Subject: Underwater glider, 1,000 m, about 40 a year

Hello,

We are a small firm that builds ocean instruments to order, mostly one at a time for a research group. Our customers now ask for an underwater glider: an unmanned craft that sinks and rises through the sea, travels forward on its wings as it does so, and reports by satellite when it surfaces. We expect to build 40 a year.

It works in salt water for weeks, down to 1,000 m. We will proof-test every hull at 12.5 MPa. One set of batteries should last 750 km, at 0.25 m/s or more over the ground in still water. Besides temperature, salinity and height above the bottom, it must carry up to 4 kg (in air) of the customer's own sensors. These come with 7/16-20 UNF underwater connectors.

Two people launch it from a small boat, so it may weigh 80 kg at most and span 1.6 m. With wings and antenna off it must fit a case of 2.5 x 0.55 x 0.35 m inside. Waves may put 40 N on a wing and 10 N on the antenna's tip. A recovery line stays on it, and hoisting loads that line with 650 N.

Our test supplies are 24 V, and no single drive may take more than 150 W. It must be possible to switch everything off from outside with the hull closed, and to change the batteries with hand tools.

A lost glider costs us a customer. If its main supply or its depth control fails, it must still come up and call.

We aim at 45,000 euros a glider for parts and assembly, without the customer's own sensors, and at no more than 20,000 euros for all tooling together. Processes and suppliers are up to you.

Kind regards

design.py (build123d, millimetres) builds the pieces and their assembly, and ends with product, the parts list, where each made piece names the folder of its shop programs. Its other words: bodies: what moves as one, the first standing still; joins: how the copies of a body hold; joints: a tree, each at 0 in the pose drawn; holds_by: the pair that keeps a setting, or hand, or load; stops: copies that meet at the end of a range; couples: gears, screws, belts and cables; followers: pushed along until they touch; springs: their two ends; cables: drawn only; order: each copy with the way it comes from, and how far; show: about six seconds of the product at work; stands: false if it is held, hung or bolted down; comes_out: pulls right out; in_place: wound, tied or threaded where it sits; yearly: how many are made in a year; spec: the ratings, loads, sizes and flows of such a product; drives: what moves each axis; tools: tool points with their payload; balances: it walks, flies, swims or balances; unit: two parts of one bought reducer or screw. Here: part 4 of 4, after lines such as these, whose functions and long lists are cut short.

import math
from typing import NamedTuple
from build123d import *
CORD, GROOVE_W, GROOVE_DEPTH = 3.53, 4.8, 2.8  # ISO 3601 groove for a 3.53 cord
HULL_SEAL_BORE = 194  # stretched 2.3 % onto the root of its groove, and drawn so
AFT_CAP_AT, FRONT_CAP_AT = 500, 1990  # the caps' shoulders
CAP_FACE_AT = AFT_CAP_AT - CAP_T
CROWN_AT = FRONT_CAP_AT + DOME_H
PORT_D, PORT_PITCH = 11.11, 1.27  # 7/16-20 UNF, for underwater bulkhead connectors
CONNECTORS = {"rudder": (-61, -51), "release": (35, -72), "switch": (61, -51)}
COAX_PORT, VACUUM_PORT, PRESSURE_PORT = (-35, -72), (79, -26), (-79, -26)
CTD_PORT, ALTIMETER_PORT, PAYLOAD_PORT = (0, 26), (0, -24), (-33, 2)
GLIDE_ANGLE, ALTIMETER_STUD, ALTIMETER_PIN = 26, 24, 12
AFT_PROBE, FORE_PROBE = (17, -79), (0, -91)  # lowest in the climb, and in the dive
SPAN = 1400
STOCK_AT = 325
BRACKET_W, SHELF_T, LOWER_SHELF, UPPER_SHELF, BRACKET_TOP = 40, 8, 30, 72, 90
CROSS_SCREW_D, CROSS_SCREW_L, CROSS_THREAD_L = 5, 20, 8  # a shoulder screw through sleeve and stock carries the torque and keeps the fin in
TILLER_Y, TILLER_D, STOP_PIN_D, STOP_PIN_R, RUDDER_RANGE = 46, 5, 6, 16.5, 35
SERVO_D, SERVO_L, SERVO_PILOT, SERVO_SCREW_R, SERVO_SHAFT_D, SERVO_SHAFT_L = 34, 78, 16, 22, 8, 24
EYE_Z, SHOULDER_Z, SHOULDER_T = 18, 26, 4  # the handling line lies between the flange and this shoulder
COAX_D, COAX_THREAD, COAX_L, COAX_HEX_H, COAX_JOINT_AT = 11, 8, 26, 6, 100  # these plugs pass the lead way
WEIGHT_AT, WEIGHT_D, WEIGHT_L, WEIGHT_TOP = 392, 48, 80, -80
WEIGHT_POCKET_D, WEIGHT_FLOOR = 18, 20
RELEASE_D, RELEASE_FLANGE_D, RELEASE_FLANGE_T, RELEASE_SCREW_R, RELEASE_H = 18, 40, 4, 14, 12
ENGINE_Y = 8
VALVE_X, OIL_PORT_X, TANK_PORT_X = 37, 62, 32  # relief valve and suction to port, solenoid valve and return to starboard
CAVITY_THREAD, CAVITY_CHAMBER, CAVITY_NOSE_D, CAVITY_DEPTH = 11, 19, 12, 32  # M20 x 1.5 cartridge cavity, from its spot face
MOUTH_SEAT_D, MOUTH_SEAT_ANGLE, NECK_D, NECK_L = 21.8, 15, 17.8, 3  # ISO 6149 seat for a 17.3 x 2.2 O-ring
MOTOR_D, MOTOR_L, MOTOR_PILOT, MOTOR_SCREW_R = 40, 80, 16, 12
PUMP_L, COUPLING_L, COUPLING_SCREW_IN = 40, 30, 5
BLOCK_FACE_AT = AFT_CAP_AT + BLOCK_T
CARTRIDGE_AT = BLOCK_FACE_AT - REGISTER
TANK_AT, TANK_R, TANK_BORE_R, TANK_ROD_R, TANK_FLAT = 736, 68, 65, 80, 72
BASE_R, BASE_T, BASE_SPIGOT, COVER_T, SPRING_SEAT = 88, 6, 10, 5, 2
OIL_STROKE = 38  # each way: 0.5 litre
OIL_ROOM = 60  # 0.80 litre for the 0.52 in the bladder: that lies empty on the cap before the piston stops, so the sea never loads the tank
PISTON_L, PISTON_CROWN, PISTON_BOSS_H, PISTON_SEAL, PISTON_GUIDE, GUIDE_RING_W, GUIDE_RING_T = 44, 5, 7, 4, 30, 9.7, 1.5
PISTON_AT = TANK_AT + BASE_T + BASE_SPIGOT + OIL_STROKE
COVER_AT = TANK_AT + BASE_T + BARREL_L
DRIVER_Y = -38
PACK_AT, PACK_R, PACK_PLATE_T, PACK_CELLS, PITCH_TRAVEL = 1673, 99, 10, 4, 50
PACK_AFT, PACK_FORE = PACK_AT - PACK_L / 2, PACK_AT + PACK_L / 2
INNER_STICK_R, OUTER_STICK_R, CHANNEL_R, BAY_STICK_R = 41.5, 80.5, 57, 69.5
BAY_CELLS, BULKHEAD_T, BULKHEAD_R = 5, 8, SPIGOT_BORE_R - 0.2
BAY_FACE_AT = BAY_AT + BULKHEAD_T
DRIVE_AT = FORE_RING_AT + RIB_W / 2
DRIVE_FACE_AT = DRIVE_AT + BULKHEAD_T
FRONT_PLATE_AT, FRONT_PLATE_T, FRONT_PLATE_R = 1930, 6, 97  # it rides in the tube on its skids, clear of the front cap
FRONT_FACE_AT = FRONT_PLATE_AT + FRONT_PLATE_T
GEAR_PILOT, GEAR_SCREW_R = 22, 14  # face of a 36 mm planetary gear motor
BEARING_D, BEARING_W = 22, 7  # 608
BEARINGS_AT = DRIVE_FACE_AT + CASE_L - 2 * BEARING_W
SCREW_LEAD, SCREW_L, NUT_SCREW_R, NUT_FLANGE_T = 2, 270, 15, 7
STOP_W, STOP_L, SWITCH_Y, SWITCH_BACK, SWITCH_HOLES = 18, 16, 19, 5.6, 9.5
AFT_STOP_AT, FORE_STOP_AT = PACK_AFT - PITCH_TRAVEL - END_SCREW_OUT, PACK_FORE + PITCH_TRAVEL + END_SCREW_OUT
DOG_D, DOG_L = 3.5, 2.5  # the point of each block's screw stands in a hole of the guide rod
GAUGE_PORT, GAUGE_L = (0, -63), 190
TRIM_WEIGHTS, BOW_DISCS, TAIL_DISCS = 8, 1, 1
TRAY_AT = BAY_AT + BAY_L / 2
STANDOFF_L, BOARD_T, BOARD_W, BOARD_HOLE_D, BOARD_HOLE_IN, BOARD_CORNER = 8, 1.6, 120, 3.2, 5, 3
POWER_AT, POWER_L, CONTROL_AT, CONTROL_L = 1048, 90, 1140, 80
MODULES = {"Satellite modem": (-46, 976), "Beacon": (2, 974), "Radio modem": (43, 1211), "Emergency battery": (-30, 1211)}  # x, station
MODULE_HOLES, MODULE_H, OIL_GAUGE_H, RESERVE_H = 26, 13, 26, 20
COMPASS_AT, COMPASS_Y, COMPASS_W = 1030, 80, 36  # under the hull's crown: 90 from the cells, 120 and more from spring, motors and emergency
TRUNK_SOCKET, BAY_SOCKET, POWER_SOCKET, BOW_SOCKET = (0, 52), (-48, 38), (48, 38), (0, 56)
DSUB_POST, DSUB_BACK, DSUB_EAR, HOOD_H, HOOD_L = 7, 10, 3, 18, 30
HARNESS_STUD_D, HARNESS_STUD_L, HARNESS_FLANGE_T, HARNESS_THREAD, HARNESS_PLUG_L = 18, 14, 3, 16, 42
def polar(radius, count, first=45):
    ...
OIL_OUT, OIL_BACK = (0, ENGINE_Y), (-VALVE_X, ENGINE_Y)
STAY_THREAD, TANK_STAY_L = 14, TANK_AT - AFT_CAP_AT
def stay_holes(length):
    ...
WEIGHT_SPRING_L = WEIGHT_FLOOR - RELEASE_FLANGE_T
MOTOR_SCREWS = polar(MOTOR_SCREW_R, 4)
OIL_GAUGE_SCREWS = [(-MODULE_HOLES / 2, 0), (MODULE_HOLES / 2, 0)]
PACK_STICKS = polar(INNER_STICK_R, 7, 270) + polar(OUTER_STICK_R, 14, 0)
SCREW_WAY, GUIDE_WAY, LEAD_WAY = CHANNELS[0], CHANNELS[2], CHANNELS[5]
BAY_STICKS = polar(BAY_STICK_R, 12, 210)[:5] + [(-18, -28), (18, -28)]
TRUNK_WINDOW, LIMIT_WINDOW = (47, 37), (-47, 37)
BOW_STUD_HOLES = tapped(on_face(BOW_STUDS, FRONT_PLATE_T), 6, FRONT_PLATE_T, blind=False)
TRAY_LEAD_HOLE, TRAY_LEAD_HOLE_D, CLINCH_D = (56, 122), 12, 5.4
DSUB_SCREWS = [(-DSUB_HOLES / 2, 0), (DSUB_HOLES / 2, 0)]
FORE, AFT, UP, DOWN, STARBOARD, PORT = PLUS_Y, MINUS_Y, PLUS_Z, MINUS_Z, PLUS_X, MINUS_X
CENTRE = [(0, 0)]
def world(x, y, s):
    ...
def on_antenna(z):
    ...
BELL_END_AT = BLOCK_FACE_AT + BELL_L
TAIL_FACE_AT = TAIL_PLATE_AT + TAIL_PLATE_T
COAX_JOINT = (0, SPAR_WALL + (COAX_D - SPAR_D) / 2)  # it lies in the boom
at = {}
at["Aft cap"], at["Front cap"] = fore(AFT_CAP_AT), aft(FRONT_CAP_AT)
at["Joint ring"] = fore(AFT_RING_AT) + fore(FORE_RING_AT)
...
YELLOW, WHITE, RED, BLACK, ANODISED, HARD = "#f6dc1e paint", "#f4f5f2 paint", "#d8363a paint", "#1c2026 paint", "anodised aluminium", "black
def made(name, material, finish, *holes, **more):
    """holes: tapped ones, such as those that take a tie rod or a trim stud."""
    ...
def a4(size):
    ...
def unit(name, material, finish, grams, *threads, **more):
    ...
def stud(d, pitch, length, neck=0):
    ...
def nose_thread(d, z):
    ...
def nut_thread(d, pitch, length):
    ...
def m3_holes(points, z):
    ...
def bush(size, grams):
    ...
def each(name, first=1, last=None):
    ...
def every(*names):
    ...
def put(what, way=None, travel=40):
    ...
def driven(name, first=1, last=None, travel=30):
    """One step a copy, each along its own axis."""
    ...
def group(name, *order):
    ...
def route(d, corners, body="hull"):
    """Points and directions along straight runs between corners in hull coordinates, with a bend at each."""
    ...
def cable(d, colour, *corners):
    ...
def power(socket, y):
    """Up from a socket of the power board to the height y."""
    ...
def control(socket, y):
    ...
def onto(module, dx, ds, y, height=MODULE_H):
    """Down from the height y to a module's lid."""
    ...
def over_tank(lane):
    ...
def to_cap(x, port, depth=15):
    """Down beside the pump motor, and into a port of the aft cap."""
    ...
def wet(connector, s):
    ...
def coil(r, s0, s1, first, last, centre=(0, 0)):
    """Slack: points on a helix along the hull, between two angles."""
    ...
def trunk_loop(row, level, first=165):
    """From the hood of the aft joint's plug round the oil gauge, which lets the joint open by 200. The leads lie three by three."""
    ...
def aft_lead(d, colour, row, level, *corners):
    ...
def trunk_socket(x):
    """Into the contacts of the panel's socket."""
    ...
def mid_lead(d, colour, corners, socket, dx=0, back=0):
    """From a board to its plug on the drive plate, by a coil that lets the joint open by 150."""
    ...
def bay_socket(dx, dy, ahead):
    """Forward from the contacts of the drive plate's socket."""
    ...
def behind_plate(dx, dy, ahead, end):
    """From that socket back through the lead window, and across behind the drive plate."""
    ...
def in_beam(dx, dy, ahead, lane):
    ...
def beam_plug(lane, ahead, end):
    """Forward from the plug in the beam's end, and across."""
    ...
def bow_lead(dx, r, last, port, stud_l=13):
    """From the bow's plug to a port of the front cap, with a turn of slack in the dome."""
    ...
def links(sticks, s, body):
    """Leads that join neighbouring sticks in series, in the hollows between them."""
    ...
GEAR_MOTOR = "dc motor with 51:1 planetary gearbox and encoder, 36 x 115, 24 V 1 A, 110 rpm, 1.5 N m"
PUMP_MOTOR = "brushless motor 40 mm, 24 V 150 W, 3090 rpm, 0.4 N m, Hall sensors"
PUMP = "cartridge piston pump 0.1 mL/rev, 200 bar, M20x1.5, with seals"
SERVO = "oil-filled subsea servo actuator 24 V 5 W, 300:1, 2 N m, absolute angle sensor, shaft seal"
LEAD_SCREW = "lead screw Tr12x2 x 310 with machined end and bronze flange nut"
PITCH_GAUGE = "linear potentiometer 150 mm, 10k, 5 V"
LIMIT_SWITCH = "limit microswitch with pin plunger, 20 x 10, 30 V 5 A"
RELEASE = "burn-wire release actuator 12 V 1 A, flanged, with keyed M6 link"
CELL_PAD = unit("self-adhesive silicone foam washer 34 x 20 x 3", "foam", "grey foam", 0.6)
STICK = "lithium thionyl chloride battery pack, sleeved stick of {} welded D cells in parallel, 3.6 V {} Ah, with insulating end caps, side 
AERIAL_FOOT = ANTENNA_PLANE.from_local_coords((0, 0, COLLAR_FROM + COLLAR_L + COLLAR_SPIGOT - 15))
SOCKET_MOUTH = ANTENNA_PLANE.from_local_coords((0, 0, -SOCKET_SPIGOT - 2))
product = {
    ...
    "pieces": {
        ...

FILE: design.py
        **made("Return pipe", STAINLESS, "stainless steel"), **made("Suction pipe", STAINLESS, "stainless steel"),
        **made("Tank stay", ALUMINIUM, ANODISED, stay_holes(TANK_STAY_L)), **made("Tank base", ALUMINIUM, ANODISED), **made("Tank barrel", ALUMINIUM, HARD), **made("Tank piston", ALUMINIUM, ANODISED),
        **made("Tank cover", ALUMINIUM, ANODISED), **made("Tank spring", "spring steel", "blackened steel"),
        **made("Pack plate", ALUMINIUM, ANODISED), **made("Bay plate", ALUMINIUM, ANODISED), **made("Drive plate", ALUMINIUM, ANODISED), **made("Front plate", ALUMINIUM, ANODISED, BOW_STUD_HOLES),
        **made("Beam", ALUMINIUM, HARD), **made("Beam flange", ALUMINIUM, ANODISED), **made("Guide rod", ALUMINIUM, HARD), **made("Stop block", ALUMINIUM, ANODISED),
        **made("Bearing housing", ALUMINIUM, ANODISED), **made("Bearing retainer", STAINLESS, "stainless steel"), **made("Trim weight", STAINLESS, "stainless steel"),
        **made("Trim disc", STAINLESS, "stainless steel"), **made("Skid", ACETAL, "white plastic"),
        **made("Pack spacer", ALUMINIUM, ANODISED), **made("Bay spacer", ALUMINIUM, ANODISED), **made("Socket holder", ALUMINIUM, ANODISED), **made("Socket panel", SHEET_ALUMINIUM, ANODISED),
        **made("Tray", SHEET_ALUMINIUM, ANODISED), **made("Power board", "FR4", "green plastic"), **made("Control board", "FR4", "green plastic"),
        "Gear motor": unit(GEAR_MOTOR, "steel and zinc", "grey zinc steel", 409, *m3_holes(polar(GEAR_SCREW_R, 4), -7)),
        "Gear motor shaft": unit(GEAR_MOTOR, "steel C45", "steel", 11),
        "Lead screw": unit(LEAD_SCREW, "stainless steel 304", "stainless steel", 220, stud(8, 1, 12)),
        "Lead nut": unit(LEAD_SCREW, "phosphor bronze", "bronze", 97),
        "Coupling": unit("jaw coupling 20 x 30, bores 8 and 6, polyurethane spider, 5 N m", ALUMINIUM, "aluminium", 19,
                         *[{"male": False, "d": 4, "pitch": 0.7, "from": [0, 10, z], "to": [0, 3, z]} for z in (COUPLING_SCREW_IN, COUPLING_L - COUPLING_SCREW_IN)]),
        "Inner ring": {"bought": "BEARING 608"},
        "Outer ring": {"bought": "BEARING 608"},
        "Bearing spacer": unit("spacer sleeve 8.2 x 12 x 3, steel", "mild steel S235", "zinc steel", 1.4),
        "Beam bush": bush("30 x 34 x 26, flange 42", 9),
        "Guide bush": bush("10 x 12 x 10, flange 18", 0.7),
        "Stock bush": unit("acetal flanged bearing bush 12 x 14 x 9, flange 20, for use under water", ACETAL, "white plastic", 0.8),
        "Pitch gauge": unit(PITCH_GAUGE, ALUMINIUM, "blue anodised aluminium", 64, stud(5, 0.8, 15)),
        "Pitch gauge rod": unit(PITCH_GAUGE, "stainless steel 304", "stainless steel", 15, stud(4, 0.7, 6)),
        "Limit switch": unit(LIMIT_SWITCH, "pbt", "black plastic", 1.6),
        "Limit plunger": unit(LIMIT_SWITCH, "pbt", "red plastic", 0.02),
        "Pack cells": unit(STICK.format(PACK_CELLS, 13 * PACK_CELLS), "PVC", "#2b5fb0 plastic", 440),
        "Bay cells": unit(STICK.format(BAY_CELLS, 13 * BAY_CELLS), "PVC", "#2b5fb0 plastic", 550),
        "Pack pad": CELL_PAD,
        "Bay pad": CELL_PAD,
        "Pack socket": unit("keyed four-pole panel connector M12x1, 30 V 12 A", "brass", "nickel", 18, stud(12, 1, 15)),
        "Socket nut": unit("panel nut M12x1, 15 across flats", "brass", "nickel", 2.7, nut_thread(12, 1, 4)),
        "Emergency battery": unit("lithium manganese dioxide battery pack, four CR123A cells in a case, 12 V 1.5 Ah, with lead, fuse, protection diode and thermistor", "ABS", "black plastic", 90,
                                  *m3_holes(OIL_GAUGE_SCREWS, 7)),
        "Harness socket": unit("keyed circular panel connector M16, 24 crimp contacts, 60 V 3 A", "brass", "nickel", 18, stud(HARNESS_STUD_D, 0.75, HARNESS_STUD_L), nose_thread(HARNESS_THREAD, HARNESS_FLANGE_T)),
        "Harness nut": unit("panel nut M18x0.75, 22 across flats", "brass", "nickel", 4, nut_thread(HARNESS_STUD_D, 0.75, 3)),
        "Harness plug": unit("keyed circular cable plug M16, 24 crimp contacts, 60 V 3 A", "PA6", "black plastic", 20, nut_thread(HARNESS_THREAD, 0.75, 8)),
        "Power socket": unit("keyed circular panel connector M16, 4 crimp contacts, 60 V 10 A", "brass", "nickel", 18, stud(HARNESS_STUD_D, 0.75, HARNESS_STUD_L), nose_thread(HARNESS_THREAD, HARNESS_FLANGE_T)),
        "Power plug": unit("keyed circular cable plug M16, 4 crimp contacts, 60 V 10 A", "PA6", "black plastic", 20, nut_thread(HARNESS_THREAD, 0.75, 8)),
        "Trunk socket": unit("mixed D-sub panel connector 24W7 with M3 posts: 17 contacts of 5 A, 6 of 20 A, one coaxial 50 ohm", "pbt", "nickel", 28, *m3_holes(DSUB_SCREWS, DSUB_POST)),
        "Trunk plug": unit("mixed D-sub cable plug 24W7 in a side-entry hood: 17 contacts of 5 A, 6 of 20 A, one coaxial 50 ohm", "pbt", "grey plastic", 42),
        "Pump motor": unit(PUMP_MOTOR, "steel", "blackened steel", 560, *m3_holes(MOTOR_SCREWS, -7)),
        "Pump motor shaft": unit(PUMP_MOTOR, "steel C45", "steel", 11),
        "Pump": unit(PUMP, "steel", "steel", 180, stud(20, 1.5, CAVITY_THREAD, NECK_L)),
        "Pump shaft": unit(PUMP, "steel", "steel", 5),
        "Solenoid valve": unit("cartridge solenoid valve 2/2, normally closed, 24 V 8 W, 200 bar, M20x1.5, with seals", "steel", "black plastic", 190, stud(20, 1.5, CAVITY_THREAD, NECK_L)),
        "Relief valve": unit("cartridge relief valve 130 bar, M20x1.5, with seals", "steel", "zinc steel", 100, stud(20, 1.5, CAVITY_THREAD, NECK_L)),
        "Check valve": unit("screw-in check valve M10x1, 200 bar, with screened low head and seal", STAINLESS, "stainless steel", 10, stud(10, 1, 12)),
        "Restrictor": unit("screw-in flow restrictor M10x1, 1.5 mm orifice, 200 bar, with screened low head and seal", STAINLESS, "stainless steel", 10, stud(10, 1, 12)),
        "Bleed valve": unit("self-sealing fill and bleed valve M10x1, 400 bar, with seal and cap", STAINLESS, "stainless steel", 28, stud(10, 1, 8)),
        "Filter": unit("in-line oil filter 15 um, M10x1 sealed stud to 8 mm compression fitting", STAINLESS, "stainless steel", 70, stud(10, 1, 8)),
        "Pipe fitting": unit("compression fitting 8 mm, M10x1 sealed stud", STAINLESS, "stainless steel", 26, stud(10, 1, 8)),
        "Gallery plug": unit("screw plug DIN908 M8x1, steel, hexagon socket 4", "mild steel S235", "zinc steel", 5.1, stud(8, 1, 8)),
        "Gallery seal": unit("flat sealing ring DIN 7603 8 x 11.5 x 1, copper, for M8", "copper", "copper", 0.5),
        "Hull valve": unit("subsea housing relief valve with self-closing evacuation nipple, opens at 0.3 bar inside, 300 bar outside, M10x1", STAINLESS, "stainless steel", 28, stud(10, 1, 10)),
        "Vacuum seal": unit("bonded sealing washer 10.7 x 16 x 1.5 for M10, stainless with nitrile lip", STAINLESS, "stainless steel", 1),
        "Hull seal": {"bought": f"ORING {HULL_SEAL_BORE}x{CORD}", "material": "rubber NBR"},
        "Tank seal": {"bought": "ORING 124x3.53", "material": "rubber NBR"},
        "Piston seal": {"bought": "ORING 122x3.53", "material": "rubber NBR"},

        "Slipper ring": unit("piston slipper ring for an O-ring, 130 x 4 x 0.6", "PTFE", "brown plastic", 2.5, flexible=True),
        "Face seal": {"bought": "ORING 8x2", "material": "rubber NBR"},
        "Mouth seal": {"bought": "ORING 17.3x2.2", "material": "rubber NBR"},
        "Nose seal": {"bought": "ORING 9x1.8", "material": "rubber NBR"},
        "Guide ring": unit("split piston guide ring 130 x 9.5 x 1.5", "PTFE", "brown plastic", 13, flexible=True),
        "Oil gauge": unit("draw-wire position sensor 150 mm, 10k, 5 V", ALUMINIUM, "blue anodised aluminium", 60, *m3_holes(OIL_GAUGE_SCREWS, 7)),
        "Wire stud": unit("wire end stud M3", "brass C360", "brass", 1.4, stud(3, 0.5, 5)),
        "Pump driver": unit("brushless motor speed controller module 24 V 10 A, with sleep input", ALUMINIUM, "black anodised aluminium", 45),
        "Servo": unit(SERVO, ALUMINIUM, "black anodised aluminium", 230),
        "Servo shaft": unit(SERVO, STAINLESS, "stainless steel", 13),
        "Release": unit(RELEASE, "acetal (POM)", "black plastic", 14),
        "Release link": unit(RELEASE, STAINLESS, "stainless steel", 6, stud(6, 1, 8)),
        "Connector": unit("underwater bulkhead connector 7/16-20, with face seal and leads, 10 A, 300 bar", STAINLESS, "stainless steel", 32, stud(PORT_D, PORT_PITCH, 13)),
        "Release connector": unit("four-pole underwater bulkhead connector 7/16-20, with face seal and leads, 10 A, 300 bar", STAINLESS, "stainless steel", 32, stud(PORT_D, PORT_PITCH, 13)),
        "Switch connector": unit("two-pole underwater bulkhead connector 7/16-20, with face seal and leads, 10 A, 300 bar", STAINLESS, "stainless steel", 32, stud(PORT_D, PORT_PITCH, 13)),
        "Cable plug": unit("keyed underwater cable plug, moulded on its lead, 10 A", "polyurethane", "black plastic", 10),
        "Release plug": unit("keyed four-pole underwater cable plug, moulded on the release's lead, with two poles looped, 10 A", "polyurethane", "black plastic", 10),
        "Switch plug": unit("keyed two-pole underwater shorting plug, main switch, 30 V 10 A", "polyurethane", "red plastic", 10),
        "Blanking plug": unit("keyed underwater blanking plug", "polyurethane", "black plastic", 10),
        "Coax connector": unit("underwater coaxial bulkhead connector 7/16-20, 50 ohm, to 3 GHz, with face seal and coaxial lead, 300 bar", STAINLESS, "stainless steel", 22,
                               stud(PORT_D, PORT_PITCH, 13), nose_thread(COAX_THREAD, COAX_HEX_H)),
        "Coax plug": unit("underwater coaxial cable plug 11 mm, 50 ohm, to 3 GHz, 300 bar", STAINLESS, "stainless steel", 10, nut_thread(COAX_THREAD, 0.75, 8)),
        "Coax jack": unit("underwater coaxial in-line cable socket 11 mm, 50 ohm, to 3 GHz, 300 bar", STAINLESS, "stainless steel", 12, nose_thread(COAX_THREAD, 0)),
        "Pressure sensor": unit("bulkhead pressure sensor 0-160 bar, 5 V, M10x1, with seal", STAINLESS, "stainless steel", 25, stud(10, 1, 10)),
        "CTD": unit("pumped bulkhead CTD sensor with intake duct, 24 V 0.3 W, RS-232, 7/16-20, with seal", "titanium grade 2", "titanium", 130, stud(PORT_D, PORT_PITCH, 13)),
        "Altimeter": unit("bulkhead acoustic altimeter sensor 200 kHz, angled head, 24 V 1 W, RS-232, 7/16-20, with seal and locating pin", "polyurethane", "black plastic", 120, stud(PORT_D, PORT_PITCH, ALTIMETER_STUD)),
        "Altimeter nut": unit("thin nut 7/16-20, 17 across flats, stainless", STAINLESS, "stainless steel", 7, nut_thread(PORT_D, PORT_PITCH, 6)),
        "Trim float": unit("syntactic foam float 135 x 120, bore 30, rated 1,500 m", "epoxy resin with glass microspheres", "orange plastic", 672),
        "Anode": unit("zinc button anode 22 x 14", "zinc", "zinc", 33),
        "Leak probe": unit("leak sensor probe 12 x 5, 5 V", "PA6", "green plastic", 1),
        "Compass": unit("compass and attitude sensor module 5 V 0.1 W", ALUMINIUM, "orange paint", 25, *m3_holes(OIL_GAUGE_SCREWS, 7)),
        "Satellite modem": unit("Iridium modem module with GPS and passive antenna multiplexer, 5 V 2 W", ALUMINIUM, "aluminium", 45, *m3_holes(OIL_GAUGE_SCREWS, 7)),
        "Radio modem": unit("radio modem module 900 MHz, 5 V 1 W", ALUMINIUM, "aluminium", 35, *m3_holes(OIL_GAUGE_SCREWS, 7)),
        "Beacon": unit("Argos satellite beacon transmitter module 401 MHz, 12 V 2 W, with its own timer", ALUMINIUM, "aluminium", 30, *m3_holes(OIL_GAUGE_SCREWS, 7)),
        "Aerial": unit("potted subsea antenna for Iridium, GPS, Argos and 900 MHz, rated 1,500 m", "epoxy resin", "white plastic", 95),
        "Fin pin": unit("slotted spring pin ISO 8752 3 x 18, stainless", STAINLESS, "stainless steel", 0.6),
        "Shaft pin": unit("slotted spring pin ISO 8752 3 x 24, stainless", STAINLESS, "stainless steel", 0.8),
        "Sleeve screw": unit("shoulder screw 5 x 20, M4 with nylon locking patch, stainless, hexagon socket 2.5", STAINLESS, "stainless steel", 5.8, stud(4, 0.7, CROSS_SCREW_L + CROSS_THREAD_L, CROSS_SCREW_L)),
        "Stop pin": unit("grooved pin ISO 8740 6 x 20, stainless", STAINLESS, "stainless steel", 4.5),
        "Tiller pin": unit("grooved pin ISO 8740 5 x 14, stainless", STAINLESS, "stainless steel", 2.2),
        "Stop screw": unit("set screw with dog point ISO 4028 M5x10, stainless, hexagon socket 2.5", STAINLESS, "stainless steel", 1.2, stud(5, 0.8, 10 - DOG_L)),
        "Handling line": unit("braided polyester rope 8 mm", "polyester rope", "#7a1230 fabric", 28),
        "Grommet": unit("cable grommet for a 12 mm hole in 2 mm sheet", "rubber NBR", "black rubber", 1),
        "Standoff": unit("brass board pillar M3 x 8, tapped through", "brass", "brass", 1.4, *m3_holes(CENTRE, STANDOFF_L)),
        "Hull screw": a4("ISO10642 M5x14"), "Fairing screw": a4("ISO10642 M4x12"), "Rail screw": a4("ISO10642 M6x25"),
        "Wing screw": a4("ISO10642 M6x25"), "Anode screw": a4("ISO4762 M5x16"), "Probe screw": a4("ISO4762 M3x10"), "Block screw": a4("ISO4762 M5x50"),
        "Bell screw": a4("ISO4762 M4x12"), "Pump motor screw": a4("ISO4762 M3x10"), "Coupling screw": a4("ISO4026 M4x6"), "Stay stud": a4("ROD M6x20"),
        "Tank rod": a4("ROD M6x180"), "Tank nut": a4("ISO4032 M6"), "Oil gauge screw": a4("ISO4762 M3x8"), "Driver screw": a4("ISO4762 M3x10"),
        "Clamp screw": a4("ISO4762 M5x20"), "Tail rod": a4("ROD M5x140"), "Tail nut": a4("ISO4032 M5"), "Stay screw": a4("ISO7380 M6x16"),
        "Plug screw": a4("ISO7380 M5x12"), "Socket screw": a4("ISO4762 M3x12"), "Tail screw": a4("ISO7380 M5x16"), "Servo screw": a4("ISO4762 M3x10"),
        "Release screw": a4("ISO10642 M4x12"), "Rib screw": a4("ISO4762 M4x20"), "Panel screw": a4("ISO4762 M3x5"), "Jack screw": a4("ISO4762 M3x6"),
        "Bay rod": a4("ROD M5x350"), "Bay nut": a4("ISO4032 M5"), "Tray screw": a4("ISO4762 M4x14"), "Tray nut": {"bought": "CLINCH M4"},
        "Board screw": a4("ISO4762 M3x5"), "Deck screw": a4("ISO7380 M3x6"), "Flange screw": a4("ISO4762 M4x12"), "Hub screw": a4("ISO7380 M5x8"),
        "Guide screw": a4("ISO4762 M4x14"), "Gear motor screw": a4("ISO4762 M3x10"), "Housing screw": a4("ISO4762 M4x12"), "Retainer screw": a4("ISO4762 M3x10"),
        "Lock nut": a4("ISO4035 M8x1"), "Pack rod": a4("ROD M5x290"), "Pack nut": a4("ISO4032 M5"), "Lead nut screw": a4("ISO4762 M4x12"),
        "Gauge nut": a4("ISO4032 M5"), "Switch screw": a4("ISO4762 M2x10"), "Skid screw": a4("ISO4762 M5x20"), "Trim stud": a4("ROD M6x80"), "Stud nut": a4("ISO4032 M6"),
        "Trim nut": a4("ISO4032 M6"), "End screw": a4("ISO4026 M4x25"), "End nut": a4("ISO4032 M4"),
    },
    "bodies": {
        "hull": ["Aft cap-1"],
        "pack": every("Pack plate", "Pack cells", "Pack pad", "Pack spacer", "Pack rod", "Pack nut", "Beam bush", "Guide bush", "Lead nut", "Lead nut screw", "Pack socket", "Socket nut", "Pitch gauge rod"),
        "pitch screw": every("Lead screw", "Gear motor shaft", "Inner ring", "Bearing spacer", "Lock nut") + ["Coupling-2", *each("Coupling screw", 3)],
        "pump rotor": every("Pump shaft", "Pump motor shaft") + ["Coupling-1", *each("Coupling screw", 1, 2)],
        "oil piston": every("Tank piston", "Piston seal", "Slipper ring", "Guide ring", "Wire stud"),
        "rudder": every("Fin", "Fin pin", "Rudder stock", "Rudder sleeve", "Sleeve screw", "Shaft pin", "Tiller pin", "Servo shaft"),
        "weight": every("Drop weight", "Release link"),
        "aft plunger": ["Limit plunger-1"],
        "fore plunger": ["Limit plunger-2"],
    },
    # Dry threads take medium threadlocker and wet ones isolating paste, but for the anodes' screws; neither is listed as a join
    "joins": [
        *[[f"{name}-{k}", f"Pack plate-{k}", "press"] for name in ("Beam bush", "Guide bush") for k in (1, 2)],
        *[[nut, "Tray-1", "press"] for nut in each("Tray nut")],
        *[[copy, "Rudder bracket-1", "press"] for copy in every("Stock bush", "Stop pin")],
        ["Tiller pin-1", "Rudder sleeve-1", "press"],
        ["Shaft pin-1", "Rudder sleeve-1", "press"], ["Shaft pin-1", "Servo shaft-1", "press"],
        *[[pin, piece, "press"] for pin in each("Fin pin") for piece in ("Rudder stock-1", "Fin-1")],
        *[[plug, connector, "press"] for plug, connector in zip(every("Cable plug", "Blanking plug", "Release plug", "Switch plug"), every("Connector", "Release connector", "Switch connector"))],  # each also has a threaded locking sleeve
        ["Return pipe-1", "Filter-1", "crimp"], ["Return pipe-1", "Pipe fitting-2", "crimp"],  # nuts draw ferrules into the pipes, and can be undone
        ["Suction pipe-1", "Pipe fitting-1", "crimp"], ["Suction pipe-1", "Pipe fitting-3", "crimp"],
        ["Antenna rod-1", "Antenna socket-1", "glue"], ["Antenna rod-1", "Antenna collar-1", "glue"],
        ["Aerial-1", "Antenna collar-1", "glue"], ["Radome-1", "Antenna collar-1", "glue"], ["Radome-1", "Aerial-1", "glue"],
        ["Boom-1", "Boom flange-1", "glue"], ["Boom-1", "Tail plug-1", "glue"],
        ["Trim float-1", "Boom-1", "glue"], ["Socket holder-1", "Beam-1", "glue"],
        ["Handling line-1", "Antenna socket-1", "linked"],
    ],
    "joints": [
        {"name": "pitch", "type": "slide", "on": "hull", "moves": "pack", "at": world(0, 0, PACK_AT), "axis": FORE, "range": [-PITCH_TRAVEL, PITCH_TRAVEL],
         "holds_by": ["Lead screw-1", "Lead nut-1"]},
        {"name": "pitch screw", "type": "hinge", "on": "hull", "moves": "pitch screw", "at": world(*SCREW_WAY, BEARINGS_AT + BEARING_W), "axis": FORE},
        {"name": "pump", "type": "hinge", "on": "hull", "moves": "pump rotor", "at": world(*OIL_OUT, BELL_END_AT), "axis": FORE},
        # The pump moves this piston through the oil, 10,000 turns a stroke, and shut valves hold it; the bladder is drawn still
        {"name": "oil", "type": "slide", "on": "hull", "moves": "oil piston", "at": world(0, 0, PISTON_AT), "axis": FORE, "range": [-OIL_STROKE, OIL_ROOM], "holds_by": "load"},
        {"name": "rudder", "type": "hinge", "on": "hull", "moves": "rudder", "at": world(0, UPPER_SHELF, STOCK_AT), "axis": UP, "range": [-RUDDER_RANGE, RUDDER_RANGE]},
        {"name": "drop", "type": "slide", "on": "hull", "moves": "weight", "at": world(0, WEIGHT_TOP, WEIGHT_AT), "axis": DOWN, "range": [0, 20], "comes_out": True,
         "holds_by": ["Release-1", "Release link-1"]},  # by a wire inside the unit, until current corrodes it through
        *[{"name": f"{end} limit", "type": "slide", "on": "hull", "moves": f"{end} plunger", "at": (place * Pos(-2.5, 8.9, 3.2)).position, "axis": way, "range": [0, 1]}
          for end, way, place in zip(("aft", "fore"), (AFT, FORE), at["Limit switch"])],
    ],
    "stops": [
        {"joint": "pitch", "at": -PITCH_TRAVEL, "between": ["Pack plate-1", "End screw-1"]},
        {"joint": "pitch", "at": PITCH_TRAVEL, "between": ["Pack plate-2", "End screw-2"]},
        {"joint": "oil", "at": -OIL_STROKE, "between": ["Tank piston-1", "Tank base-1"]},
        {"joint": "oil", "at": OIL_ROOM, "between": ["Tank piston-1", "Tank cover-1"]},
        {"joint": "rudder", "at": -RUDDER_RANGE, "between": ["Tiller pin-1", "Stop pin-1"]},
        {"joint": "rudder", "at": RUDDER_RANGE, "between": ["Tiller pin-1", "Stop pin-2"]},
        {"joint": "drop", "at": 0, "between": ["Drop weight-1", "Weight seat-1"]},
    ],
    "couples": [{"follows": "pitch screw", "drive": "pitch", "ratio": -360 / SCREW_LEAD, "between": ["Lead screw-1", "Lead nut-1"], "unit": True}],
    "followers": [{"joint": f"{end} limit", "between": [f"Limit plunger-{k}", f"Pack plate-{k}"], "toward": -1} for k, end in ((1, "aft"), (2, "fore"))],
    "springs": [
        {"copy": "Tank spring-1", "from": ["oil piston", world(0, 0, PISTON_AT + PISTON_CROWN)], "to": ["hull", world(0, 0, COVER_AT + SPRING_SEAT)]},
        {"copy": "Weight spring-1", "from": ["weight", world(0, WEIGHT_TOP - WEIGHT_FLOOR, WEIGHT_AT)], "to": ["hull", world(0, WEIGHT_TOP - WEIGHT_FLOOR + WEIGHT_SPRING_L, WEIGHT_AT)]},
    ],
    "drives": [
        # The bridge limits the motor to 0.5 A, which the 608s bear: 0.65 N m on a lead of 2 at 30 %. The pack weighs 106 N; the screw locks itself
        {"joint": "pitch", "by": ["Gear motor-1", "Gear motor shaft-1"], "rated": 600, "peak": 600, "speed": 3.6},
        # 0.1 mL a turn: 5.15 mL/s, and 0.16 N m at 10 MPa. A stroke warms the motor by 15 K, which bell, block and cap lead to the sea
        {"joint": "pump", "by": ["Pump motor-1", "Pump motor shaft-1"], "rated": 0.4, "peak": 0.55, "speed": 3090 * 6},
        {"joint": "rudder", "by": ["Servo-1", "Servo shaft-1"], "rated": 2, "peak": 4, "speed": 10},
    ],
    # A mission's sensors, weighed in air, go on the crown's four M5 and its spare connector, in 2.5 litres of free nose.
    # The bow's trim comes out for up to 1.8 kg in water, which is 4 kg in 2.15 litres; denser sensors are packed in syntactic foam
    "tools": [{"on": "Front cap-1", "at": world(0, 0, CROWN_AT), "payload_kg": 4}],
    # Rails: each of the four strings (seven sticks in series, 25.2 V) has its blocking diode; then one 10 A fuse and the switch plug under the tail's finger hole, which cuts every drive.
    #   24 V, 7.8 A at most, fused by branch: pump driver 6.3 A (7 A); pitch bridge 0.5 A and solenoid valve 0.35 A (2 A); servo 0.2 A (1 A); CTD, altimeter and payload (1 A); converter (0.5 A).
    #   5 V, 1 A, from the converter on the power board: controller, memory card, leak probes; modems; compass, gauges, barometer and pressure sensor (0.25 A).
    #   12 V, 1.2 A, from the emergency battery alone: the watchdog with its own regulator and the beacon (0.5 A), and the burn wire (2 A).
    #   The power board loops that battery's lead through the release's cable and plug, so drawing both plugs cuts everything; the controller watches the 12 V.
    #   The watchdog switches on wire and beacon together; the beacon reaches the aerial through a passive multiplexer, so it calls with the main supply dead.
    # The controller switches modems, gauges, CTD with payload, altimeter, and servo with pump driver off between uses.
    # The pump motor and its Hall sensors hang on the pump driver; the gear motor on bridge U2, through both limit switches; the valve on Q1.
    # Encoder, servo pulse and rudder angle pass to the controller by the link cable. Each cable is named by its socket below.
    # Each plug is mated with its joint held open, and its lead has a loop for that. With the beam's plug drawn, front plate, fore stop and pack slide off.
    # The harness, with its power cores twisted in pairs for the compass's sake, is laced and tied to the stays and the tray; its ties and its plugs at the boards are left out
    # Of the packs' own wiring only the series links are drawn, without the strings' end leads
    "cables": [
        mid_lead(5, "red", power("moving pack", 36), POWER_SOCKET),
        {"d": 5, "finish": "red rubber", "through": [
            ["hull", world(*POWER_SOCKET, DRIVE_AT + HARNESS_STUD_L), FORE], ["hull", world(58, 30, DRIVE_FACE_AT + 25)],
            *[["pack" if k > 8 else "hull", world(56 + 20 * math.sin(k * math.pi / 2), 7 + 20 * math.cos(k * math.pi / 2), DRIVE_FACE_AT + 26 + 11 * k)] for k in range(1, 14)],  # coiled
            *route(5, [(*LEAD_WAY, PACK_AFT - 30), (*LEAD_WAY, PACK_AFT - 14)], "pack")]},
        *links(PACK_STICKS[:7], PACK_AFT + 18, "pack"), *links(PACK_STICKS[7:14], PACK_AFT + 18, "pack"), *links(PACK_STICKS[14:], PACK_AFT + 18, "pack"),
        *links(BAY_STICKS[:5] + BAY_STICKS[:4:-1], TRAY_AT - TRAY_LEAD_HOLE[1] - 15, "hull"),
        cable(5, "red", *power("fixed pack", 28), (TRAY_LEAD_HOLE[0], 28, TRAY_AT - TRAY_LEAD_HOLE[1]), (TRAY_LEAD_HOLE[0], -18, TRAY_AT - TRAY_LEAD_HOLE[1])),
        cable(5, "red", *power("switch", 26), *trunk_socket(22)), aft_lead(5, "red", 1, 2, *over_tank(25), *to_cap(42, CONNECTORS["switch"])),
        cable(5, "black", *power("pump", 26), *trunk_socket(13)), aft_lead(5, "black", 1, 0, over_tank(8)[0], (11, TANK_FLAT + 5, TANK_AT - 20), (15, DRIVER_Y + 18, TANK_AT - 10)),
        cable(5, "blue", (0, ENGINE_Y + 1 - MOTOR_D / 2, BELL_END_AT + MOTOR_L - 4), (0, DRIVER_Y, BELL_END_AT + MOTOR_L - 4), (0, DRIVER_Y, TANK_AT - 15)),
        cable(3, "black", *power("valve", 26), *trunk_socket(6)),
        aft_lead(3, "black", 0, 2, *over_tank(-2), (-VALVE_X, 50, BELL_END_AT + 30), (*OIL_BACK, BELL_END_AT - 10), (*OIL_BACK, CARTRIDGE_AT + 52)),
        cable(3, "black", *power("release", 26), *trunk_socket(-12)), aft_lead(3, "black", 1, 1, *over_tank(17), *to_cap(33, CONNECTORS["release"])),
        cable(4, "black", *power("rudder", 30), *trunk_socket(-17)), aft_lead(4, "black", -1, 0, *over_tank(-28), *to_cap(-44, CONNECTORS["rudder"])),
        cable(3, "grey", *control("pressure", 44), *trunk_socket(-7)), aft_lead(3, "grey", -1, 1, *over_tank(-21), *to_cap(-38, PRESSURE_PORT, 18)),
        cable(2, "grey", *control("aft leak", 44), *trunk_socket(1)),
        aft_lead(2, "grey", 0, 1, *over_tank(-8), (-26, 58, BELL_END_AT + 65), (-26, -30, BELL_END_AT), *[(AFT_PROBE[0] + 4.5, AFT_PROBE[1], s) for s in (BLOCK_FACE_AT, AFT_CAP_AT + 5)]),
        cable(4, "brown", *reversed(onto("Satellite modem", 0, 12, 40)), *trunk_socket(-23)), aft_lead(4, "brown", 0, 0, *over_tank(-14), *to_cap(-33, COAX_PORT)),
        cable(3, "grey", *control("oil gauge", 44), *trunk_socket(-3)),
        {"d": 3, "finish": "grey rubber", "through": [*trunk_loop(-1, 2, 210), ["hull", world(-42, 8, COVER_AT + 26)], ["hull", world(-20, 12, COVER_AT + 26), PORT]]},
        *[cable(1.5, colour, *[(x + dx, y, s) for x, y, s in [*power("emergency", 28), (-60, 28, POWER_AT + 10), (-58, 26, CONTROL_AT + 30), *onto("Emergency battery", -26, -8, 26, RESERVE_H)]])
          for colour, dx in (("red", -1), ("black", 1))],
        cable(2, "black", *power("beacon", 16), *onto("Beacon", 4, 12, 18)),
        cable(2, "brown", *reversed(onto("Beacon", -10, 0, 18)), *onto("Satellite modem", 16, -2, 18)),
        cable(3, "grey", *control("compass", 60), (0, COMPASS_Y + MODULE_H / 2, COMPASS_AT + COMPASS_W), (0, COMPASS_Y + MODULE_H / 2, COMPASS_AT + COMPASS_W / 2)),
        cable(3, "grey", *control("modem", 20), (-66, 20, CONTROL_AT), (-66, 20, POWER_AT - 35), *onto("Satellite modem", -14, 14, 20)),
        cable(3, "grey", *control("radio", 22), *onto("Radio modem", 3, -12, 22)),
        cable(2, "brown", *reversed(onto("Radio modem", 14, -12, 18)), (66, 18, CONTROL_AT), (66, 18, BAY_FACE_AT + 19), *onto("Satellite modem", 14, -14, 18)),
        cable(3, "grey", *power("link", 28), *reversed(control("link", 28))),
        mid_lead(4, "black", power("fore bay", 32), BAY_SOCKET, -3, 9),
        mid_lead(5, "grey", [*control("fore bay", 24), (-30, 28, CONTROL_AT + 35)], BAY_SOCKET, 3),
        cable(4, "black", *behind_plate(4, -3, 22, (12, 24)), (12, 24, DRIVE_AT - 135), (0, CHANNEL_R - 7, DRIVE_AT - 135), (0, CHANNEL_R - 7, DRIVE_AT - 115)),  # pitch motor
        cable(2, "white", *bay_socket(4, 6, 45), (GUIDE_WAY[0] + 12.2, GUIDE_WAY[1] + SWITCH_Y + 8, DRIVE_FACE_AT + 90),
              (GUIDE_WAY[0] + 12.2, GUIDE_WAY[1] + SWITCH_Y + 8, AFT_STOP_AT - SWITCH_BACK - 9.3)),  # aft limit
        cable(3, "grey", *bay_socket(-5, 5, 44), (-36, -25, DRIVE_FACE_AT + 44), (-30, GAUGE_PORT[1], DRIVE_FACE_AT + 16), (-6.5, GAUGE_PORT[1], DRIVE_FACE_AT + 16)),  # pitch gauge
        cable(2, "white", *in_beam(0, 6, 33, (-2, -5))), cable(2, "grey", *in_beam(-5, -2, 26, (-2, 5))), cable(5, "grey", *in_beam(0, 1, 27, (2, 0))),
        cable(2, "white", *beam_plug((-3, 3), 10, LIMIT_WINDOW), (*LIMIT_WINDOW, FRONT_PLATE_AT - 10),
              (GUIDE_WAY[0] - 12.2, GUIDE_WAY[1] + SWITCH_Y + 8, FORE_STOP_AT + 35), (GUIDE_WAY[0] - 12.2, GUIDE_WAY[1] + SWITCH_Y + 8, FORE_STOP_AT + SWITCH_BACK + 9.3)),  # fore limit
        cable(2, "grey", *beam_plug((-3, -3), 10, (-30, -14)), (-48, -24, FRONT_FACE_AT + 3), (-80, -36, FRONT_FACE_AT + 3),
              *[(*p, FRONT_FACE_AT + 3) for p in polar(-FORE_PROBE[1], 18, 215)[:3]], (-6, FORE_PROBE[1], FRONT_FACE_AT + 3)),  # fore leak probe
        cable(5, "grey", *beam_plug((3, 0), 19, TRUNK_WINDOW), (*TRUNK_WINDOW, FRONT_PLATE_AT - 30),
              (*BOW_SOCKET, FRONT_PLATE_AT - 30), (*BOW_SOCKET, FRONT_FACE_AT - HARNESS_STUD_L)),  # to the bow

        bow_lead(-4, 42, 405, CTD_PORT), bow_lead(0, 50, 495, PAYLOAD_PORT), bow_lead(4, 58, 585, ALTIMETER_PORT, ALTIMETER_STUD),
        cable(5, "black", *wet("rudder", WEIGHT_AT + 15), (-69, -38, TAIL_FACE_AT + 12), (-69, -38, STOCK_AT), (-SERVO_D / 2 - 5, LOWER_SHELF - SERVO_L + 8, STOCK_AT)),
        {"d": 4, "finish": "black rubber", "through": [
            *route(4, wet("release", WEIGHT_AT + 26)),
            *[["hull", world(x, y, WEIGHT_AT + s)] for x, y, s in ((41, -71, 13), (50, -67, -1), (46, -58, -16), (29, -53, -15), (12, -54, -7))],
            ["hull", world(0, WEIGHT_TOP + RELEASE_H, WEIGHT_AT), DOWN]]},
        {"d": 4, "finish": "black rubber", "through": [  # 50 ohm; its slack in the boom lets the jack be drawn out of the tail to plug the antenna in
            *route(4, [(*COAX_PORT, CAP_FACE_AT - COAX_HEX_H - COAX_L), (*COAX_PORT, WEIGHT_AT + 20), (-66, -52, TAIL_FACE_AT + 12), (-66, -52, STOCK_AT - 12), (-54, 0, STOCK_AT - 21),
                       (-3, 0, STOCK_AT - 21), (-3, 0, STOCK_AT - 37)]),
            *coil(9, STOCK_AT - 52, COAX_JOINT_AT + COAX_L + 16, 225, 1620), ["hull", world(*COAX_JOINT, COAX_JOINT_AT + COAX_L), AFT]]},
        cable(4, "black", (*COAX_JOINT, COAX_JOINT_AT - COAX_L), tuple(SOCKET_MOUTH), tuple(AERIAL_FOOT)),
        {"d": 0.6, "finish": "stainless steel", "through": [["hull", world(0, 0, COVER_AT + COVER_T), AFT], ["oil piston", world(0, 0, PISTON_AT + PISTON_CROWN + PISTON_BOSS_H + 5), AFT]]},  # draw wire
    ],
    "order": [
        group("pump drive", put(["Pump motor-1", "Pump motor shaft-1"]), put("Pump bell", AFT), *driven("Pump motor screw", travel=90)),
        *[group(f"cartridge {k}", put(names), put(f"Mouth seal-{k}", AFT), put(f"Nose seal-{k}", AFT))
          for k, names in enumerate((["Solenoid valve-1"], ["Pump-1", "Pump shaft-1"], ["Relief valve-1"]), 1)],
        group("engine", put("Valve block"), *driven("Gallery seal"), *driven("Gallery plug"),
              *[put(name, FORE) for name in ("@cartridge 2", "@cartridge 3", "@cartridge 1", "Filter", "Pipe fitting-1", "Coupling-1")], *driven("Coupling screw", 2, 2),
              put("@pump drive", FORE, 100), *driven("Bell screw", travel=170), *driven("Coupling screw", 1, 1), put("Face seal", AFT)),
        group("piston", put("Tank piston"), put("Piston seal", AFT), put("Slipper ring", AFT), put("Guide ring", FORE), put("Wire stud", FORE)),
        group("tank lid", put("Tank cover"), put("Oil gauge", FORE), put("Oil gauge screw", AFT)),
        group("tank foot", put("Tank base"), put("Tank seal-1", FORE), put(each("Pipe fitting", 2) + ["Bleed valve-2"], AFT), put("Pump driver", AFT), put("Driver screw", AFT)),
        group("tray", put("Tray"), *[{"put": [nut], "path": [[0, 3 if k < 2 else -3, 0], [0, 0, 30]]} for k, nut in enumerate(each("Tray nut"))],
              put("Grommet", UP), put("Standoff", UP), put(every(*MODULES), UP), put(each("Deck screw")[:-2], DOWN), put(every("Power board", "Control board"), UP), put("Board screw", UP)),
        group("panel", put("Socket panel"), put("Trunk socket", AFT), put("Panel screw", FORE), put("Compass", UP), put(each("Deck screw")[-2:], DOWN)),
        group("bay lid", put("Bay plate-2"), put(each("Bay pad", len(BAY_STICKS) + 1), AFT)),
        group("mid bay", put("Joint ring-1"), put("Hull seal-3", AFT), put("Hull seal-4", AFT), put("Hull seal-5", FORE), put("Hull seal-6", FORE),
              put("Bay plate-1", FORE, 60), put("@panel", FORE, 60), put(each("Rib screw", 1, 4), FORE, 60), put("Bay rod", FORE, 60), put(each("Bay nut", 1, 3), AFT, 60),
              put("Bay spacer", FORE, 350), put(each("Bay pad", 1, len(BAY_STICKS)), FORE, 60), put("Bay cells", FORE, 60), put("@tray", FORE, 60), put("@bay lid", FORE),
              put(each("Bay nut", 4), FORE), *driven("Tray screw", travel=60), put("Trunk plug", AFT, 60), put("Jack screw", AFT, 60)),
        group("screw", put("Lead screw"), put(["Inner ring-1", "Outer ring-1"], AFT, 50), put(["Inner ring-2", "Outer ring-2"], AFT), put("Bearing spacer", AFT), *driven("Lock nut")),
        group("pack lid", put("Pack plate-2"), put(["Beam bush-2", "Guide bush-2"], FORE), put(each("Pack pad", len(PACK_STICKS) + 1), AFT)),
        group("pack", put("Pack plate-1"), put(["Beam bush-1", "Guide bush-1", "Pack socket-1"], AFT), put("Socket nut", FORE), put("Pack rod", FORE), put(each("Pack nut", 1, 4), AFT),
              put("Pack spacer", FORE, 290), put(each("Pack pad", 1, len(PACK_STICKS)), FORE), put("Pack cells", FORE), put("@pack lid", FORE), put(each("Pack nut", 5), FORE)),
        *[group(f"stop {k}", put(f"Stop block-{k}"), put([f"Limit switch-{k}", f"Limit plunger-{k}"], side), put(each("Switch screw", 2 * k - 1, 2 * k), side),
                *driven("End screw", k, k), *driven("End nut", k, k)) for k, side in ((1, PORT), (2, STARBOARD))],
        group("front plate", put("Front plate"), put("Harness socket-2", FORE), put("Harness nut-3", AFT), put("Beam flange-2", AFT), put(each("Flange screw", 5), AFT),
              put("Skid", AFT), put("Skid screw", AFT), put(each("Trim stud", 1, 2), FORE), put(each("Stud nut", 1, 2), AFT), put("Leak probe-2", FORE), put("Probe screw-2", FORE)),
        group("pitch drive", put("Drive plate"), put(["Harness socket-1", "Power socket-1"], AFT), put(each("Harness nut", 1, 2), FORE),  # built outside the ring, which would cover the key holes
              put(["Gear motor-1", "Gear motor shaft-1"], AFT, 80), put("Gear motor screw", FORE), put("Coupling-2", FORE), put("Bearing housing", FORE, 60),
              put("Housing screw", FORE, 80), put("@screw", FORE, 60), put("Bearing retainer", FORE, 290), put("Retainer screw", FORE), put(each("Coupling screw", 3), UP, 60)),
        group("beam socket", put("Socket holder"), put("Harness socket-3", FORE)),
        group("beam", put("Beam"), put("@beam socket", FORE)),
        group("fore bay", put("Joint ring-2"), put("Hull seal-7", AFT), put("Hull seal-8", AFT), put("Hull seal-9", FORE), put("Hull seal-10", FORE),
              put("@pitch drive", FORE, 170), put(each("Rib screw", 5), FORE, 60),
              put("Lead nut", FORE, 130), put("Beam flange-1", FORE, 60), put(each("Flange screw", 1, 4), FORE), put("@beam", FORE), *driven("Hub screw", 1, 2, 15),
              put("Guide rod", FORE), put("Guide screw-1", AFT), put("@stop 1", FORE, 500), *driven("Stop screw", 1, 1),
              put(["Pitch gauge-1", "Pitch gauge rod-1"], FORE), put("Gauge nut", AFT), put("@pack", FORE, 450), put("Lead nut screw", AFT),
              put("@stop 2", FORE, 120), *driven("Stop screw", 2), put("@front plate", FORE), *driven("Hub screw", 3, 4), put("Guide screw-2", FORE),
              put("Harness plug-3", FORE), put(["Harness plug-1", "Power plug-1"], AFT, 60)),
        group("bow", put("Front cap"), put("Hull seal-11", AFT), put("Hull seal-12", AFT), put(["Connector-2", "CTD-1", "Altimeter-1", "Anode-2"], FORE),
              put("Altimeter nut", AFT, 100), put("Anode screw-2", FORE), put("Blanking plug", FORE)),
        group("sleeve", put("Rudder sleeve"), *driven("Tiller pin")),
        group("steering", put("Rudder bracket"), put("Stock bush-1", DOWN, 10), put("Stock bush-2", UP), put("Stop pin", DOWN), put("@sleeve", AFT, 50),
              put(["Servo-1", "Servo shaft-1"], DOWN), put("Servo screw", DOWN, 90), *driven("Shaft pin")),
        group("tail frame", put("Tail plate"), put("@steering", AFT), put(each("Tail screw", 1, 4), FORE), put("Weight seat", FORE), put(each("Tail screw", 5), AFT),
              put(each("Trim stud", 3), AFT), put(each("Stud nut", 3), FORE), *driven("Trim disc", 2 * BOW_DISCS + 1, travel=70), put(each("Trim nut", 3), AFT, 70),
              put("Boom stay", AFT, 70), put(each("Stay screw", 1, 4), FORE), put("Boom flange", AFT), put(each("Stay screw", 5), AFT),
              put("Boom", AFT), *driven("Hub screw", 5), put("Trim float", AFT, 240), put("Tail plug", AFT), *driven("Plug screw")),
        group("antenna joint", put("Coax jack"), put("Coax plug-2", AFT)),
        group("antenna", put("Antenna socket"), *driven("Antenna rod", travel=80), *driven("Antenna collar", travel=80), *driven("Aerial"), *driven("Radome", travel=240)),
        put("Aft cap"), put("Hull seal-1", FORE), put("Hull seal-2", FORE), put("Vacuum seal", AFT), put("Hull valve", AFT), put("Bleed valve-1", FORE),
        put(["Connector-1"] + every("Release connector", "Switch connector", "Coax connector", "Pressure sensor", "Check valve", "Restrictor") + ["Anode-1"], AFT), put("Anode screw-1", AFT),
        put("Leak probe-1", FORE), put("Probe screw-1", FORE), put("@engine", FORE, 60), put("Block screw", FORE, 120),
        put("Stay stud", FORE, 50), put("Tank stay", FORE), put(every("Return pipe", "Suction pipe"), FORE), put("@tank foot", FORE), put("Tank rod", FORE),
        put("Tank barrel", FORE, 150), put("@piston", FORE, 100), put("Tank spring", FORE, 100), put("@tank lid", FORE), put("Tank nut", FORE),
        put("Bladder", AFT), put("Clamp ring", AFT, 80), put("Clamp screw", AFT, 80), put("Tail rod", AFT), put(each("Tail nut", 1, 4), AFT, 140),
        put("Aft tube", FORE, 450), *driven("Hull screw", 1, 8),
        put("@mid bay", FORE, 60), *driven("Hull screw", 9, 16), put("Mid tube", FORE, 350), *driven("Hull screw", 17, 24),
        put("@fore bay", FORE, 130), *driven("Hull screw", 25, 32), put("Fore tube", FORE, 740), *driven("Hull screw", 33, 40),
        *driven("Trim weight", travel=100), *driven("Trim disc", 1, 2 * BOW_DISCS, 40), put(each("Trim nut", 1, 2), FORE), put("Harness plug-2", FORE),
        put("@bow", FORE, 60), *driven("Hull screw", 41),
        put("Bladder housing", AFT, 140), put("@tail frame", AFT, 80), put(each("Tail nut", 5), AFT), put(every("Cable plug", "Release plug", "Switch plug") + ["Coax plug-1"], AFT, 20),
        put("Tail fairing", AFT, 520), *driven("Fairing screw", 1, 6), put("Rudder stock", UP, 70), *driven("Sleeve screw", travel=110),
        {"put": ["@antenna joint"], "path": [[0, 0, 3.3], [0, -150, 0]]}, put("@antenna", list(Plane(at["Antenna socket"][0]).z_dir)), *driven("Socket screw", travel=60),
        {"put": ["Handling line-1"], "in_place": "tied"}, put("Fin", UP, 100), *driven("Fin pin"),
        put("Nose", FORE, 190), *driven("Fairing screw", 7), put(["Release-1", "Release link-1"], DOWN, 60), put("Release screw", DOWN, 60), put("Weight spring", DOWN, 50), put("Drop weight", DOWN, 50),
        put("Starboard rail", STARBOARD), put("Port rail", PORT), *driven("Rail screw"), put("Wing-1", STARBOARD), put("Wing-2", PORT), put("Wing screw", UP),
    ],
    "show": [
        {"move": {"oil": OIL_STROKE, "pitch": PITCH_TRAVEL}, "seconds": 1.5},
        {"move": {"rudder": RUDDER_RANGE}, "seconds": 0.8},
        {"move": {"rudder": -RUDDER_RANGE}, "seconds": 1.2},
        {"move": {"pump": 3600, "oil": -OIL_STROKE, "pitch": -PITCH_TRAVEL, "rudder": 20}, "seconds": 2},
        {"move": {"oil": 0, "pitch": 0, "rudder": 0}, "seconds": 1},
    ],
    "balances": True,
    "stands": False,
    "spec": {"grams": 65000, "size": [SPAN, None, None], "volts": 24, "watts": 150,
             "flows": [{"of": "hydraulic oil", "bar": 0.3, "in": world(TANK_PORT_X, ENGINE_Y, TANK_AT + 12), "out": world(*OIL_OUT, CAP_FACE_AT - 2), "bore": 2.5}],
             "loads": [{"on": "Wing-1", "newtons": 40, "way": DOWN}, {"on": "Radome-1", "newtons": 10, "way": STARBOARD},  # waves at the surface
                       {"on": "Antenna socket-1", "newtons": 650, "way": AFT, "at": on_antenna(SHOULDER_Z)[0].position}]},  # hoisted by the handling line
}
